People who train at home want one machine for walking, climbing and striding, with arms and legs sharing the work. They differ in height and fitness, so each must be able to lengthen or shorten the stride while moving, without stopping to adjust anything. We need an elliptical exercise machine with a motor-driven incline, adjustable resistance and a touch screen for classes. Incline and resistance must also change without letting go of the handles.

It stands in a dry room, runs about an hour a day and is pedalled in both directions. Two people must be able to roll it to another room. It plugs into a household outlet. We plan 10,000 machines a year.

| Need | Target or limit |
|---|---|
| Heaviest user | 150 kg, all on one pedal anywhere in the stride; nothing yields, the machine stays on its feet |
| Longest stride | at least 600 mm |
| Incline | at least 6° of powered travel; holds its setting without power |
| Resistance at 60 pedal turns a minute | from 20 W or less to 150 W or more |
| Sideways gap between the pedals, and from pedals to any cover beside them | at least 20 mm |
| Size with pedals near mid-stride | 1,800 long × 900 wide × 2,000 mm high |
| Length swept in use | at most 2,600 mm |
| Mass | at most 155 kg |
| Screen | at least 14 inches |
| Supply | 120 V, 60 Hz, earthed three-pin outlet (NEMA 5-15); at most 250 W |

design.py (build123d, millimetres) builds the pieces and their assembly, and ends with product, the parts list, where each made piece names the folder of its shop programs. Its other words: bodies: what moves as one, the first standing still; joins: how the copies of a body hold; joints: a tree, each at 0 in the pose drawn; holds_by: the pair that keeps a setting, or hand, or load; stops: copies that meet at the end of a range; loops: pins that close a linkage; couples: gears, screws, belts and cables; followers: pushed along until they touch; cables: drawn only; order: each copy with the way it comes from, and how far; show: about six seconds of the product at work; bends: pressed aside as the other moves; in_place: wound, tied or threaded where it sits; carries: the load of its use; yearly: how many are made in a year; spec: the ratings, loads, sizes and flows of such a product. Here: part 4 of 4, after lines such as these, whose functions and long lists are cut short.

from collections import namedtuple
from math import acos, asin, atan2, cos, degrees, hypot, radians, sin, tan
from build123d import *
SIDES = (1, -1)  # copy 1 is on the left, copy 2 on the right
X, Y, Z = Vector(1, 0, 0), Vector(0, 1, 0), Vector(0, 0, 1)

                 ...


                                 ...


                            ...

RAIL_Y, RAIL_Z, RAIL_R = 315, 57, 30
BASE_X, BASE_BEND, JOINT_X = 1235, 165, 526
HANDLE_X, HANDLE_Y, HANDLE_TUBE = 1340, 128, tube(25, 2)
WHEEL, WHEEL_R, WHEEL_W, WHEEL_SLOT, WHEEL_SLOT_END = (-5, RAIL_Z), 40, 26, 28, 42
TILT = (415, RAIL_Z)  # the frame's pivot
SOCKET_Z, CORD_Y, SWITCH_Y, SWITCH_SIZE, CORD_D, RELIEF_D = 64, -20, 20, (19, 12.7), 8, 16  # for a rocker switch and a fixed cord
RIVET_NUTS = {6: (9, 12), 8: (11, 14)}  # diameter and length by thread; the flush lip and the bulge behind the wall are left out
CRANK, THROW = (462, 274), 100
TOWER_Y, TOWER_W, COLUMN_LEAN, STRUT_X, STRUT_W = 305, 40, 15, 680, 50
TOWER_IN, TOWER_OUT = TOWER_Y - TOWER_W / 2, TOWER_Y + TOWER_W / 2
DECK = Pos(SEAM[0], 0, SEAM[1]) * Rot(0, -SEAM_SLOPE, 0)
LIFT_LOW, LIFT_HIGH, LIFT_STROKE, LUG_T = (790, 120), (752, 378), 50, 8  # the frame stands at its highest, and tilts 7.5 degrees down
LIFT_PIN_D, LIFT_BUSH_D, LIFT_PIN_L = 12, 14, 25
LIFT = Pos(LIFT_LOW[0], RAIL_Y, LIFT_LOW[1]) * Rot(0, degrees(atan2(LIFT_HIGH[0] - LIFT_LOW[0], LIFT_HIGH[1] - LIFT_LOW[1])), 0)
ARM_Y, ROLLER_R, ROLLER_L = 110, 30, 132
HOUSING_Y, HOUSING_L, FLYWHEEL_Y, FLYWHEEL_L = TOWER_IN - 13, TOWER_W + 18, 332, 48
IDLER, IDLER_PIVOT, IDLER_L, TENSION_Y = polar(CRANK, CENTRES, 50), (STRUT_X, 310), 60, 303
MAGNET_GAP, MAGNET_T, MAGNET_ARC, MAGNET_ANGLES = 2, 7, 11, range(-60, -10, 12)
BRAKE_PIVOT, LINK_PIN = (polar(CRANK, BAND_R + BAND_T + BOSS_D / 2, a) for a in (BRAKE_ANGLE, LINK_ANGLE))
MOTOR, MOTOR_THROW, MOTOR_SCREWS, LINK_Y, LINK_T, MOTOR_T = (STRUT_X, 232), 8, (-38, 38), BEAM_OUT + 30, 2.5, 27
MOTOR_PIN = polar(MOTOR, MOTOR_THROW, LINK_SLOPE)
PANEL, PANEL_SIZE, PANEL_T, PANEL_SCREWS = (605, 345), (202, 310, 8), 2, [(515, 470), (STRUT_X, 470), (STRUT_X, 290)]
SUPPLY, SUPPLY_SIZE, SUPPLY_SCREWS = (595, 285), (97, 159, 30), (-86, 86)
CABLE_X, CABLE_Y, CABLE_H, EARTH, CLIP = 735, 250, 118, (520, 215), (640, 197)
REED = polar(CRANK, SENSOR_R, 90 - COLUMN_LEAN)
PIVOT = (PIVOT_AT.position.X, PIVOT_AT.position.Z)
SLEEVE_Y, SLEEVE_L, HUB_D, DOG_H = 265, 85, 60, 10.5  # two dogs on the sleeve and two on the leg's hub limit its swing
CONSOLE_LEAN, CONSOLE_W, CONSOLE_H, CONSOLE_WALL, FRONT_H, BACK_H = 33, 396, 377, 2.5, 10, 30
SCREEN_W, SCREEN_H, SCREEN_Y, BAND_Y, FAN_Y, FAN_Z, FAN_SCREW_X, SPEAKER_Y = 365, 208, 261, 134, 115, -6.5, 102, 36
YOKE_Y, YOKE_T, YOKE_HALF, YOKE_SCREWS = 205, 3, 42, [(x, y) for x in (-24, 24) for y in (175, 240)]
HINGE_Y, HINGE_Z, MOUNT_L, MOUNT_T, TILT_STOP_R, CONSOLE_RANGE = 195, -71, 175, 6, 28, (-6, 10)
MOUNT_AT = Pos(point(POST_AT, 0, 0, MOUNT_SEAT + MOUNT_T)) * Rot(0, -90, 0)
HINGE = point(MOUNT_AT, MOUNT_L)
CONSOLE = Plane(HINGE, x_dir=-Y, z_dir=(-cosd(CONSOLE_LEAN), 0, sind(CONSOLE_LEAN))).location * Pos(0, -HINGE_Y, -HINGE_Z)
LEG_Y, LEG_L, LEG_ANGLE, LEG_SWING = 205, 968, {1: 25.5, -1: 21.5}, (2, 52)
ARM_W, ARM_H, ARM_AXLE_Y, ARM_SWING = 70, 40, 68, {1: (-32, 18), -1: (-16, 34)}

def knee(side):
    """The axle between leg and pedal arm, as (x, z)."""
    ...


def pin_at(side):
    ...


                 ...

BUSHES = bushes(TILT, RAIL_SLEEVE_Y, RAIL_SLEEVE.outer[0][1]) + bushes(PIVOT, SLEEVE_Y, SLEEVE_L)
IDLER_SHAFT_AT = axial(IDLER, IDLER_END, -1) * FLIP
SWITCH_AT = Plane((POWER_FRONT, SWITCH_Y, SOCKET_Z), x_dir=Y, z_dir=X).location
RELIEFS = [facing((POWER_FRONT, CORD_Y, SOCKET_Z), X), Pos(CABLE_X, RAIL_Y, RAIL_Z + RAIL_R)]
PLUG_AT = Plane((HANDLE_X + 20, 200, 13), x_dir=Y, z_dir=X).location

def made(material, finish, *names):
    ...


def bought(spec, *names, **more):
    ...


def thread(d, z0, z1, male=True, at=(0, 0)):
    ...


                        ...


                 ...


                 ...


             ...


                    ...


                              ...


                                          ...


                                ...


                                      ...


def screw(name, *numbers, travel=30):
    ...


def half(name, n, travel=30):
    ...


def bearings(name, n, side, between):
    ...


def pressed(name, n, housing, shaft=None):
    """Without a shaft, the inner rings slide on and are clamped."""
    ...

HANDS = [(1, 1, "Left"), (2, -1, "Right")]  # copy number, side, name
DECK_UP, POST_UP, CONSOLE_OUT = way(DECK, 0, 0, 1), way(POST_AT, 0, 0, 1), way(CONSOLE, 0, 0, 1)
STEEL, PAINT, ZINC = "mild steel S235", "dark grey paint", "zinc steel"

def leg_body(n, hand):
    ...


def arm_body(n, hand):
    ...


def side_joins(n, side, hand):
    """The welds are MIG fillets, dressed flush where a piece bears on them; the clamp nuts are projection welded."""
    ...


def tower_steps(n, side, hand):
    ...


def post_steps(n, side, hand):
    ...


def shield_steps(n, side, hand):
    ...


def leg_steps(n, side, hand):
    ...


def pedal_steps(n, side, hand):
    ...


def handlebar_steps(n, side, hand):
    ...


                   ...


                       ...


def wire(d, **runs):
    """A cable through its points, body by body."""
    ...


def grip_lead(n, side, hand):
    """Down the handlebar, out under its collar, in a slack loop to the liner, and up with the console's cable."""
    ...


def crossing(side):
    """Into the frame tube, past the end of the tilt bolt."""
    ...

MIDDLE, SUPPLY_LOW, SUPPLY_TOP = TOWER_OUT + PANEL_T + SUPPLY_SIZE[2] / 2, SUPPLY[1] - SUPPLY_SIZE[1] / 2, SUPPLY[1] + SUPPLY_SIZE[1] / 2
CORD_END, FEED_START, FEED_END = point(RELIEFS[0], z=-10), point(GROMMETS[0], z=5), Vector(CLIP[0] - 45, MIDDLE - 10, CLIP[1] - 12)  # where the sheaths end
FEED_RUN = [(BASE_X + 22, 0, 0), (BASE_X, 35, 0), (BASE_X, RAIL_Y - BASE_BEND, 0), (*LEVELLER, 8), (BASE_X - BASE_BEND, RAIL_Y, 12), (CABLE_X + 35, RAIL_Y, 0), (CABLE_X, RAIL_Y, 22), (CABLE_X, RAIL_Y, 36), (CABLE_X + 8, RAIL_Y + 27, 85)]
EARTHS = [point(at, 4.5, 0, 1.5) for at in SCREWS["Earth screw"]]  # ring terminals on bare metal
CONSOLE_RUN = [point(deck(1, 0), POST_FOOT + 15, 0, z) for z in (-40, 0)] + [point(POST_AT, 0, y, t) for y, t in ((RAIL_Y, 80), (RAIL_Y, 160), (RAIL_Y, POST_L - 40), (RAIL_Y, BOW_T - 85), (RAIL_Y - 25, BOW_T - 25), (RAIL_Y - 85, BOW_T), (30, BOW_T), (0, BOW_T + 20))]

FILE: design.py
CABLES = [
    wire(CORD_D, base=[PLUG_AT.position, (HANDLE_X - 10, 175, 6), (HANDLE_X - 12, 60, 4), (HANDLE_X - 20, CORD_Y + 25, 12), (HANDLE_X - 22, CORD_Y, 45), point(RELIEFS[0], z=6), CORD_END]),
    wire(CORD_D, base=[FEED_START, *(Vector(at) + Z * RAIL_Z for at in FEED_RUN)],  # three sheathed cores, gripped on both sides of the frame's tilt
         frame=[*((CLIP[0] + x, TOWER_OUT + PANEL_T + 5 + y, CLIP[1] - 14) for x, y in ((60, 8), (10, 0), (-10, 0))), FEED_END]),
    *(wire(2.5, base=[end, point(SWITCH_AT, x, y, -22), point(SWITCH_AT, x, y, -17)]) for end, x in ((CORD_END, -3.5), (FEED_START, 3.5)) for y in (-3.5, 3.5)),  # live and neutral, on insulated flag terminals
    *(wire(2.5, base=[end, (BASE_X + 33, end.Y / 2, RAIL_Z + 18), (BASE_X + 20, end.Y / 4, RAIL_Z + 30), EARTHS[0]]) for end in (CORD_END, FEED_START)),
    *(wire(2.5, frame=[FEED_END, (end[0] + 8, end[1], CLIP[1] - 6), end]) for end in ((SUPPLY[0] - 30, MIDDLE, SUPPLY_LOW), (SUPPLY[0] - 40, MIDDLE, SUPPLY_LOW), tuple(EARTHS[1]))),
    *(grip_lead(*hand) for hand in HANDS),
    *(wire(2.5, frame=[(SUPPLY[0] - 30 + pin, MIDDLE, SUPPLY_TOP), *plug("supply", pin)[::-1]]) for pin in (0, 4)),
    *(wire(d, frame=[*plug(name), (690, 350 - d, 345), (750, 346 - d, 310)], lift_case=[point(LIFT, x, 10, 165), point(LIFT, x, 0, 125)]) for name, d, x in (("lift", 5, 44), ("height", 3, 32))),
    wire(5, frame=[*plug("brake"), (640, 350, 505), (630, 310, 508), (625, 290, 200), (620, 270, 160), *(at for s in SIDES for at in crossing(s)[::s]),
                   (660, -272, 160), (712, -278, 200), (725, -305, 220), (722, -340, MOTOR[1]), (MOTOR[0] + 24, -340, MOTOR[1])]),
    wire(3, frame=[*plug("reed"), (570, 350, 505), (575, 305, 508), (545, 275, 420), point(left(REED, TOWER_IN), 6, 0, 11)]),
    wire(5, frame=[*plug("console"), *CONSOLE_RUN, point(MOUNT_AT, CABLE_H - 25), point(MOUNT_AT, CABLE_H, 0, 25)], console=[point(CONSOLE, 0, y, z) for y, z in ((144, -BACK_H), (147, -18), (160, -14))]),
    wire(3, console=[point(CONSOLE, 40, y, z) for y, z in ((160, -10), (145, -10), (FAN_Y + 15, -8))])]

CRANK_BODY = [*one("Crank web", "Left stub", "Right stub", "Flange", "Crank pulley", "Flywheel spacer", "Cadence magnet"), *two("Crank pin", "Crank spacer", "Pin spacer", "Wave washer", "Roller spacer", "Crank bracket", "Crank bolt", "Crank nut", "Inner disc"),
              *share("Pulley screw", 1), *of("Pulley washer", 1, 2, 3, 4), *of("Shaft screw", 6, 7, 8), *of("Cover sleeve", 5, 6), "Shaft washer-6", "Axle washer-3", "Axle screw-3", *of("Crank bearing ring", *range(1, 5)), *of("Pin bearing ring", *range(1, 5)), *of("Drive bearing ring", 3, 4)]
FRAME_BODY = [*one("Frame tube", "Strut sleeve", "Tension sleeve", "Hinge sleeve", "Cable clip", "Clip screw", "Idler arm", "Idler housing", "Crank belt", "Flywheel belt", "Brake motor", "Panel", "Control board", "Power supply", "Reed switch", "Bow", "Tray arm", "Hood", "Liner", "Tray",
                   "Mount plate", "Mount tube", *(f"{hand} {name}" for _, _, hand in HANDS for name in ("outer shield", "inner shield", "slot cover"))), "Earth screw-2", "Earth washer-2", "Lift bush-2", *of("Grommet", 2, 3, 4, 5),
              *of("Small rivet nut", 1, 2, 3), *of("Large rivet nut", 1, 2, 3, 4), *of("Peg bush", *range(1, 9)),
              *two("Beam", "Column", "Strut", "Crank housing", "Tower plate", "Lift lug", "Cheek", "Shield disc", "Accent ring", "Shield cap", "Cap nose", "Foot plate", "Post", "Post cap", "Pivot sleeve",
                   "Pivot cover A", "Pivot cover B"), *of("Crank bearing", 1, 2, 3, 4), *of("Drive bearing", 1, 2), *of("Bush", 5, 6, 7, 8), *of("Standoff", 1, 2, 3, 4),
              *(c for name in ("Tilt bolt", "Idler bolt", "Idler nut", "Tension bolt", "Tension nut", "Brake pivot", "Motor screw", "Panel screw", "Supply screw", "Board screw", "Reed screw", "Outer shield screw",
                               "Inner shield screw", "Slot cover screw", "Upright bolt", "Pivot cover screw", "Hood screw", "Corner rivet", "Tray screw", "Mount screw", "Tilt stop") for c in of(name))]
MAGNETS = of("Brake magnet", *range(1, len(MAGNET_ANGLES) + 1))
STRIDES = [{"move": {"crank": a, **{f"{hand.lower()} leg": sum(LEG_SWING) / 2 - LEG_ANGLE[s] + 17 * s * sind(a) for _, s, hand in HANDS}}, "seconds": 0.15, "steady": True} for a in range(30, 721, 30)]

product = {
    "name": "Centre-drive elliptical trainer",
    "yearly": 10000,
    "pieces": {
        **made(STEEL, PAINT, "Base tube", "Handle", "Power floor", "Base lug", "Foot boss", "Spigot", "Rail", "Stabilizer tube", "Rail sleeve", "Beam", "Column", "Strut", "Crank housing", "Lift lug", "Cheek", "Frame tube",
               "Strut sleeve", "Tension sleeve", "Post cap", "Bow", "Tray arm", "Mount plate", "Mount tube", "Hinge sleeve", "Yoke", "Leg boss", "Socket", "Bar plug", "Pedal riser"),
        **made("structural steel S355", PAINT, "Tower plate", "Foot plate", "Post", "Pivot sleeve", "Crank web", "Leg hub", "Leg tube", "Left handlebar", "Right handlebar", "Arm tube", "Anchor", "Pedal plate"),
        **made("structural steel S355", ZINC, "Crank bracket", "Idler arm", "Idler shaft"),
        **made("alloy steel 42CrMo4", PAINT, "Crank pin", "Leg axle", "Arm axle"), **made("alloy steel 42CrMo4", ZINC, "Left stub", "Right stub"),
        **made(STEEL, ZINC, "Roller", "Roller spacer", "Flange", "Idler housing", "Brake band", "Pivot boss", "Link boss", "Brake link", "Belt clamp",
               "Crank spacer", "Pin spacer", "Knee spacer", "Idler spacer", "Flywheel spacer"),
        **made("galvanised steel DX51D", ZINC, "Panel"), **made("free-cutting steel 11SMnPb30", ZINC, "Small pulley"), **made("sintered bronze", "bronze", "Bush"),
        **made("cast iron", "black paint", "Flywheel"), **made("aluminium 6061-T6", "aluminium", "Flywheel rim"), **made("PA6-GF30", "black plastic", "Crank pulley", "Large pulley"),
        **made("ABS", "#4a4d52 plastic", "Left outer shield", "Left inner shield", "Right outer shield", "Right inner shield", "Left slot cover", "Right slot cover", "Shield disc", "Inner disc", "Shield cap",
               "Cap nose", "Base cover A", "Base cover B", "Hood", "Liner", "Tray", "Pivot cover A", "Pivot cover B", "Leg cover", "Axle cover", "Console front", "Console back",
               "Rear belt cover A", "Rear belt cover B", "Front belt cover A", "Front belt cover B"),
        **made("ABS", "#b4b7bb plastic", "Accent ring"), **made("ABS V0", "#4a4d52 plastic", "Power cover"), **made("PP", "#2b2c2e plastic", "Left pedal", "Right pedal", "Wheel"),
        **made("TPE", "black rubber", "Grip", "Collar"), **made("rubber", "black rubber", "Rear foot"), **made("FR4", "green", "Control board"),
        **bought("flat lifting belt 60 x 5, polyurethane with aramid cords, breaks at 60 kN, stretches 1% at 20 kN, cut to length and punched", "Glide belt", finish="black rubber", material="TPU"),
        **made("fabric", "black fabric", "Strap"),  # polyester webbing that breaks above 15 kN
        **bought("BEARING 6305", "Crank bearing", "Crank bearing ring"), **bought("BEARING 6205", "Pin bearing", "Pin bearing ring"),
        **bought("BEARING 6204", "Bearing", "Bearing ring"), **bought("BEARING 6004", "Drive bearing", "Drive bearing ring"),
        **bought("linear actuator 24 V 70 W, 3000 N, 50 stroke, self-locking, with limit switches and potentiometer", "Lift motor", "Lift rod", finish="black plastic"),
        **bought("worm gear motor 24 V 3 W with potentiometer", "Brake motor", finish="black plastic", grams=120),
        **bought("worm gear motor 24 V 3 W with potentiometer", "Brake motor disc", finish="white plastic", threads=[thread(5, MOTOR_T + 0.2, LINK_Y - TOWER_OUT, False, (MOTOR_THROW, 0))]),
        **bought("ribbed belt 10PJ 787", "Crank belt", finish="black rubber", material="rubber"),  # the tension bolt is set for this belt alone
        **bought("elastic ribbed belt 6PJ 787 as fitted, stretched 3%", "Flywheel belt", finish="black rubber", material="rubber"),  # its stretch takes up any difference in length
        **bought("arc magnet ferrite 24 x 25 x 7, fitted with north and south inside in turn", "Brake magnet", finish="black paint", grams=21), **bought("MAGNET 10x4", "Cadence magnet"),
        **bought("enclosed power supply 120 V to 24 V, 150 W, fused, with covered terminals and mounting ears", "Power supply", finish="aluminium", grams=480), **bought("reed switch 24 V with holder", "Reed switch", finish="black plastic"),
        **bought("plug NEMA 5-15P on a cord SJT 3 x 18 AWG", "Mains plug", finish="black plastic"), **bought("two-pole rocker switch 120 V 6 A, snap-in 19 x 13", "Power switch", finish="black plastic"),
        **bought("snap-in strain relief 16 for a cord of 8", "Strain relief", finish="black plastic", material="PA6"),
        **bought("two-way rocker keypad 24 V with lead", "Thumb switch", finish="#b4b7bb plastic", material="ABS"),  # incline on the left, resistance on the right
        **bought("shoulder screw ISO 7379 12 x 25, M10", "Lift bolt", finish="blackened steel", threads=[thread(10, -LIFT_PIN_L, -LIFT_PIN_L - 16)]),
        **bought("wrapped bronze bush 12 x 14 x 8", "Lift bush", finish="bronze", material="phosphor bronze"), **bought("wave spring washer 25.5 x 32, free height 3", "Wave washer", finish="blackened steel"),
        **bought("16 inch touch display 24 V 25 W with computer and speakers", "Display", finish="#14181f plastic", grams=1400, threads=[thread(6, CONSOLE_WALL - BACK_H, -15, False, at) for at in YOKE_SCREWS]),
        **bought("cross-flow fan 24 V 3 W", "Fan", finish="black plastic", grams=120),
        **bought("printed polyester label 160 x 24, self-adhesive: WARNING, pedals keep turning, let them stop before stepping off", "Warning label", finish="#f28c1e plastic"),
        **bought("levelling foot 46, M10 x 31", "Levelling foot", finish="black plastic", threads=[thread(10, 11, 42)]),
        **bought("shoulder screw ISO 7379 25 x 70, M20", "Tilt bolt", finish="blackened steel", threads=[thread(20, -70, -97)]),
        **bought("shoulder screw ISO 7379 8 x 30, M6", "Brake pivot", finish="blackened steel", threads=[thread(6, -30, -41)]),
        **bought("shoulder screw DIN 923 M5 x 3", "Link screw", finish=ZINC, threads=[thread(5, -3, -10)]),
        **bought("parallel key DIN 6885 6 x 6 x 18", "Key", finish="steel"), **bought("washer ISO 7093 M8", "Shaft washer", finish=ZINC), **bought("washer ISO 7093 M10", "Axle washer", finish=ZINC),
        **bought("spacer sleeve 8.4 x 12 x 3", "Cover sleeve", finish=ZINC), **bought("push-in grommet 9 x 14", "Grommet", finish="black rubber", material="rubber"),
        **bought("push-in grommet 3.2 x 5", "Lead grommet", finish="black rubber", material="rubber"), **bought("cable P-clip 8", "Cable clip", finish="white plastic", material="PA6"),
        **bought("washer ISO 7093 M6", "Pulley washer", finish=ZINC), **bought("serrated washer DIN 6798 M4", "Earth washer", finish=ZINC),
        **bought("rubber bush 12 x 17.5 x 8", "Peg bush", finish="black rubber", material="rubber"), **bought("snap rivet 4 x 7", "Corner rivet", finish="black plastic", material="PA6"),
        **bought("socket cap screw M8 x 110, threaded to the head", "Tension bolt", finish="blackened steel", threads=[thread(8, 0, -110)]),
        **bought("weld nut DIN 929 M10", "Clamp nut", finish=PAINT, material=STEEL, threads=[thread(10, 0, 8, False)]),
        **{name: {"bought": f"flush knurled rivet nut M{d}", "finish": ZINC, "threads": [thread(d, -3, -RIVET_NUTS[d][1], False)]} for name, d in (("Small rivet nut", 6), ("Large rivet nut", 8))},
        **bought("STANDOFF M3x8", "Standoff"), **bought("NYLON M10", "Friction washer"),
        **bought("ISO7045 M4x10", "Power cover screw", "Base cover screw", "Motor screw", "Panel screw", "Reed screw", "Outer shield screw", "Inner shield screw", "Slot cover screw", "Leg cover screw",
                 "Tray screw", "Belt cover screw"),
        **bought("ISO7045 M4x12", "Foot screw", "Hood screw"), **bought("ISO7045 M4x8", "Pivot cover screw"), **bought("ISO7045 M4x6", "Supply screw", "Earth screw", "Clip screw"), **bought("ISO7045 M3x6", "Board screw"),
        **bought("TAPPING 4.2x16", "Base cover tie", "Pedal screw", "Belt cover tie"), **bought("TAPPING 4.2x13", "Console screw", "Fan screw"), **bought("ISO10642 M4x10 with locking patch", "Rim screw"),
        **bought("ISO7380 M10x20 with locking patch", "Axle screw"), **bought("ISO7380 M10x30", "Clamp screw"), **bought("ISO7380 M10x75", "Wheel bolt", "Joint bolt"),
        **bought("ISO7380 M6x12 with locking patch", "Pulley screw"), **bought("ISO7380 M8x16 with locking patch", "Shaft screw"), **bought("ISO7380 M8x20", "Handlebar bolt", "Mount screw"), **bought("ISO7380 M6x16", "Yoke screw"),

        **bought("ISO4762 M8x16", "Upright bolt"), **bought("ISO4762 M10x110", "Hinge bolt"), **bought("ISO4762 M12x60", "Crank bolt"),
        **bought("ISO4762 M12x65", "Idler bolt"), **bought("ISO4762 M6x12", "Tilt stop"),
        **bought("ISO7040 M10", "Joint nut", "Wheel nut", "Lift nut", "Hinge nut"), **bought("ISO4032 M8", "Tension nut"), **bought("ISO7040 M12", "Crank nut", "Idler nut")},
    "bodies": {
        "base": one("Base tube"), "frame": FRAME_BODY, "crank": CRANK_BODY, "left wheel": ["Wheel-1"], "right wheel": ["Wheel-2"],
        "lift case": one("Lift motor", "Lift bolt", "Lift nut"), "lift": ["Lift rod-1", "Lift bolt-2", "Lift nut-2"],
        "idler": [*one("Idler shaft", "Idler spacer", "Key", "Small pulley", "Large pulley"), "Flange-2", *share("Pulley screw", 2), *of("Pulley washer", 5, 6, 7, 8), "Shaft washer-5", "Shaft screw-5", *of("Drive bearing ring", 1, 2)],
        "flywheel": [*one("Flywheel", "Flywheel rim"), *of("Rim screw"), *of("Drive bearing", 3, 4)],
        "brake": [*one("Brake band", "Pivot boss", "Link boss", "Link screw"), *MAGNETS], "link": one("Brake link"), "resistance": ["Brake motor disc-1", "Link screw-2"],
        "console": [*one("Yoke", "Console front", "Console back", "Display", "Warning label", "Fan", "Hinge bolt", "Hinge nut"), *two("Friction washer"), *of("Yoke screw"), *of("Console screw"), *of("Fan screw")],
        **{f"{hand.lower()} {name}": body for n, _, hand in HANDS
           for name, body in (("leg", leg_body(n, hand)), ("arm", arm_body(n, hand)), ("roller", [f"Roller-{n}", *of("Pin bearing", *pair(n))]))}},
    "joins": [
        *handed(side_joins), *join("weld", "Base tube-1", "Handle-1", "Power floor-1", "Base lug-1"), *join("weld", "Bow-1", "Tray arm-1"), *join("weld", "Mount tube-1", "Mount plate-1", "Hinge sleeve-1"),
        *join("weld", "Flange-1", "Right stub-1"), *join("weld", "Flange-2", "Idler shaft-1"), *join("weld", "Idler arm-1", "Idler housing-1"), *join("weld", "Brake band-1", "Pivot boss-1", "Link boss-1"),
        *pressed("Drive bearing", 1, "Idler housing-1", "Idler shaft-1"), *pressed("Drive bearing", 2, "Flywheel-1", "Right stub-1"), *join("press", "Flywheel-1", "Flywheel rim-1"),
        *join("glue", "Brake band-1", *MAGNETS), *join("glue", "Inner disc-1", "Cadence magnet-1"), *join("glue", "Console front-1", "Display-1", "Warning label-1"),
        *join("press", "Panel-1", *of("Standoff", 1, 2, 3, 4)), *([copy, "Power cover-1", "snap"] for copy in one("Strain relief", "Power switch")), ["Strain relief-2", "Base tube-1", "snap"],
        *join("press", "Base lug-1", "Lift bush-1"), *join("press", "Lift lug-1", "Lift bush-2"),
        *join("press", "Base tube-1", "Grommet-1"), *join("press", "Bow-1", "Grommet-2"), *join("press", "Frame tube-1", *of("Grommet", 3, 4)), *join("press", "Mount tube-1", "Grommet-5"),
        *join("weld", "Strut-2", "Strut sleeve-1", "Tension sleeve-1"), *([copy, "Liner-1", "snap"] for copy in of("Corner rivet")),
        *join("crimp", "Beam-2", "Small rivet nut-1"), *join("crimp", "Mount tube-1", *of("Small rivet nut", 2, 3)), *join("crimp", "Bow-1", *of("Large rivet nut", 1, 2, 3, 4))],

    "joints": [
        hinge("frame", "base", TILT), hinge("lift case", "base", LIFT_LOW, RAIL_Y),
        {"name": "lift", "type": "slide", "on": "lift case", "moves": "lift", "at": LIFT.position, "axis": way(LIFT, 0, 0, 1), "range": [-LIFT_STROKE, 0], "holds_by": one("Lift motor", "Lift rod")},
        hinge("crank", "frame", CRANK, holds_by="hand"),  # nothing holds it: the feet turn it against the brake
        hinge("idler", "frame", IDLER, -TOWER_Y), hinge("flywheel", "crank", CRANK, -FLYWHEEL_Y),  # the idler arm is set once, and counts as frame
        hinge("resistance", "frame", MOTOR, -LINK_Y, holds_by=one("Brake motor", "Brake motor disc")), hinge("link", "resistance", MOTOR_PIN, -LINK_Y), hinge("brake", "frame", BRAKE_PIVOT, -LINK_Y),
        hinge("console", "frame", (HINGE.X, HINGE.Z), range=CONSOLE_RANGE, holds_by=one("Friction washer", "Mount tube")),
        *(joint for _, s, hand in HANDS for side in [hand.lower()] for joint in (
            hinge(f"{side} wheel", "base", WHEEL, s * RAIL_Y), hinge(f"{side} roller", "crank", pin_at(s), s * ARM_Y), hinge(f"{side} arm", f"{side} leg", knee(s), s * LEG_Y, range=ARM_SWING[s]),
            hinge(f"{side} leg", "frame", PIVOT, s * SLEEVE_Y, axis=-Y, range=[a - LEG_ANGLE[s] for a in LEG_SWING], holds_by="load")))],  # a leg hangs free, and the user swings it
    "stops": [*({"joint": f"{hand.lower()} leg", "at": a - LEG_ANGLE[s], "between": [f"Leg hub-{n}", f"Pivot sleeve-{n}"]} for n, s, hand in HANDS for a in LEG_SWING),
              *({"joint": "console", "at": a, "between": one("Yoke", "Tilt stop")} for a in CONSOLE_RANGE)],
    "loops": [{"between": ["lift", "frame"], "at": [LIFT_HIGH[0], RAIL_Y, LIFT_HIGH[1]], "axis": Y}, {"between": ["link", "brake"], "at": [LINK_PIN[0], -LINK_Y, LINK_PIN[1]], "axis": Y}],
    "couples": [{"follows": "idler", "drive": "crank", "between": one("Small pulley", "Crank pulley"), "belt": "Crank belt-1"},
                {"follows": "flywheel", "drive": "idler", "between": one("Flywheel", "Large pulley"), "belt": "Flywheel belt-1"}],
    "followers": [{"joint": f"{hand.lower()} arm", "between": [f"Glide belt-{n}", f"Roller-{n}"], "toward": -1} for n, _, hand in HANDS],
    "bends": [[f"Strap-{n}", f"Roller-{n}"] for n in (1, 2)],
    "cables": CABLES,
    "order": [
        {"put": ["Base tube-1"]}, put("Power floor-1", X), put("Handle-1", X), put("Base lug-1"), put(two("Foot boss"), -Z), put(two("Spigot"), -X),
        group("stabilizer", "Stabilizer tube-1", *(step for n, s, _ in HANDS for step in (put(f"Rail-{n}", Y * s), put(f"Rail sleeve-{n}", Y * s, 70))),
              *(put(f"Bush-{k}", way(BUSHES[k - 1], 0, 0, -1), 30) for k in (1, 2, 3, 4))),
        put("@stabilizer", -X, 100), *screw("Joint bolt", travel=80), *screw("Joint nut"), put(two("Levelling foot"), -Z), put(two("Rear foot"), -Z), *screw("Foot screw"),
        put(two("Wheel"), -X, 90), *screw("Wheel bolt", travel=80), *screw("Wheel nut"),
        put("Grommet-1", X, 10), put("Strain relief-2"), put("Lift bush-1", Y), put("Earth washer-1"), *screw("Earth screw", 1), group("power", "Power cover-1", put(one("Strain relief", "Power switch"), X, 30)),
        put("@power"), *screw("Power cover screw"), put("Mains plug-1"),
        group("frame", "Frame tube-1", *handed(tower_steps), put("Strut sleeve-1", -Y), put("Tension sleeve-1", X), put("Small rivet nut-1", -Y), put("Lift bush-2", Y), put(of("Grommet", 3, 4), X, 10),
              *(step for n, s, _ in HANDS for step in bearings("Crank bearing", n, s, f"Crank spacer-{n}"))), put("@frame", Z, 100), *screw("Tilt bolt", travel=100),
        put(one("Lift motor", "Lift rod"), X, 80), *screw("Lift bolt", travel=45), *screw("Lift nut"),
        put("Reed switch-1", -Y), *screw("Reed screw"),
        group("left stub", "Left stub-1", put("Crank bracket-1", -Y)), put("@left stub", -Y, 110), put("Axle washer-3", Y), *screw("Axle screw", 3),
        group("right stub", "Right stub-1", put("Flange-1", Y), put("Crank bracket-2", Y), put("Crank pulley-1", -Y, 130), put(of("Pulley washer", 1, 2, 3, 4), -Y), *half("Pulley screw", 1)), put("@right stub", Y, 160),
        group("flywheel", "Flywheel-1", put("Flywheel rim-1", -Y), *screw("Rim screw"), *bearings("Drive bearing", 2, -1, "Flywheel spacer-1")), put("@flywheel", -Y), put("Shaft washer-6", -Y), *screw("Shaft screw", 6),
        group("idler arm", "Idler housing-1", put("Idler arm-1", -Y), *bearings("Drive bearing", 1, -1, "Idler spacer-1")), put("@idler arm", -Y), *screw("Idler bolt", travel=70), *screw("Idler nut"),
        group("idler", "Idler shaft-1", put("Flange-2", -Y), put("Large pulley-1", -Y), put(of("Pulley washer", 5, 6, 7, 8), -Y), *half("Pulley screw", 2)), put("@idler", -Y, 110),
        put("Key-1", way(IDLER_SHAFT_AT, 1, 0, 0), 10), put("Small pulley-1", Y), put("Shaft washer-5", Y), *screw("Shaft screw", 5),
        {"put": ["Crank belt-1"], "in_place": "wound"}, {"put": ["Flywheel belt-1"], "in_place": "wound"},  # endless, laid on while the idler is slack
        put("Tension nut-1", Y, 40), *screw("Tension bolt", travel=115),
        group("crank", "Crank web-1", *(put(f"Crank pin-{n}", Y * s) for n, s, _ in HANDS),
              *(step for n, s, _ in HANDS for step in (group(f"roller {n}", f"Roller-{n}", *bearings("Pin bearing", n, s, f"Pin spacer-{n}")),
                                                       put(f"@roller {n}", Y * s, 220), put(f"Wave washer-{n}", Y * s, 90), put(f"Roller spacer-{n}", Y * s, 90)))),
        put("@crank", -X, 400, turn={"at": [CRANK[0], 0, CRANK[1]], "axis": X, "angle": 12}), *screw("Crank bolt", travel=65), *screw("Crank nut"),
        group("brake", "Brake band-1", put(one("Pivot boss", "Link boss"), -Y), put(MAGNETS, -Y)), put("@brake", -Y), *screw("Brake pivot", travel=45),
        put(one("Brake motor", "Brake motor disc"), -Y), *screw("Motor screw"), put("Brake link-1", -Y), *screw("Link screw"),
        group("panel", "Panel-1", put(of("Standoff", 1, 2, 3, 4), -Y), put(one("Control board", "Power supply"), Y), *screw("Board screw"), *screw("Supply screw"),
              put("Earth washer-2", Y), *screw("Earth screw", 2), put("Cable clip-1", Y), *screw("Clip screw")),
        put("@panel", Y), *screw("Panel screw"), *handed(shield_steps),
        group("upright", "Bow-1", put("Tray arm-1", -X), *handed(post_steps), put(of("Large rivet nut", 1, 2, 3, 4), POST_UP), put("Grommet-2", -POST_UP, 10), put(of("Peg bush", *range(1, 9)), DECK_UP, 10),
              *(put(f"Bush-{k}", way(BUSHES[k - 1], 0, 0, -1), 40) for k in (5, 6, 7, 8))),
        put("@upright", DECK_UP), *screw("Upright bolt"), *({"put": [f"Cap nose-{n}"], "path": [DECK_UP * 6, way(DECK, 90, 0, 0) + DECK_UP * 40]} for n in (1, 2)),
        *({"put": [f"Shield cap-{n}"], "path": [DECK_UP * 25, way(DECK, -250, 0, 0)]} for n in (1, 2)), *handed(leg_steps), *handed(pedal_steps),
        put("Liner-1", -X, 300), *handed(handlebar_steps), put("Hood-1", POST_UP, 230), *screw("Hood screw"), *screw("Corner rivet"), put("Tray-1", -X, 120), *screw("Tray screw"),
        group("mount", "Mount plate-1", put("Mount tube-1"), put("Hinge sleeve-1", Y, 90), put("Small rivet nut-2", Y), put("Small rivet nut-3", -Y), put("Grommet-5", -X, 10)),
        put("@mount", POST_UP), *screw("Mount screw"),
        group("console", "Console front-1", put("Warning label-1", CONSOLE_OUT, 10), put(one("Display", "Fan"), -CONSOLE_OUT), *screw("Fan screw"), put("Console back-1", -CONSOLE_OUT), *screw("Console screw"),
              put("Yoke-1", -CONSOLE_OUT), *screw("Yoke screw")),
        put("@console", CONSOLE_OUT, 100), put(two("Friction washer"), -CONSOLE_OUT), *screw("Hinge bolt", travel=115), *screw("Hinge nut"), *screw("Tilt stop")],
    "show": [*STRIDES, {"move": {"lift": -LIFT_STROKE, "resistance": 180}, "seconds": 1.2}, {"move": {"lift": 0, "resistance": 0}, "seconds": 1.2}],
    "carries": [{"on": ["Left pedal-1", "Right pedal-1"], "newtons": 1670}],
    "spec": {"volts": 120, "watts": 150, "size": [1610, 800, 1800],
             "work": [{"drive": "lift", "by": "motor", "out": "frame", "travel": 7.5, "newtons": 400000, "rated": 3000}],
             "loads": [{"joint": "crank", "newton_metres": 60}, {"on": "Right pedal-1", "newtons": 1670, "way": -Z}]}}
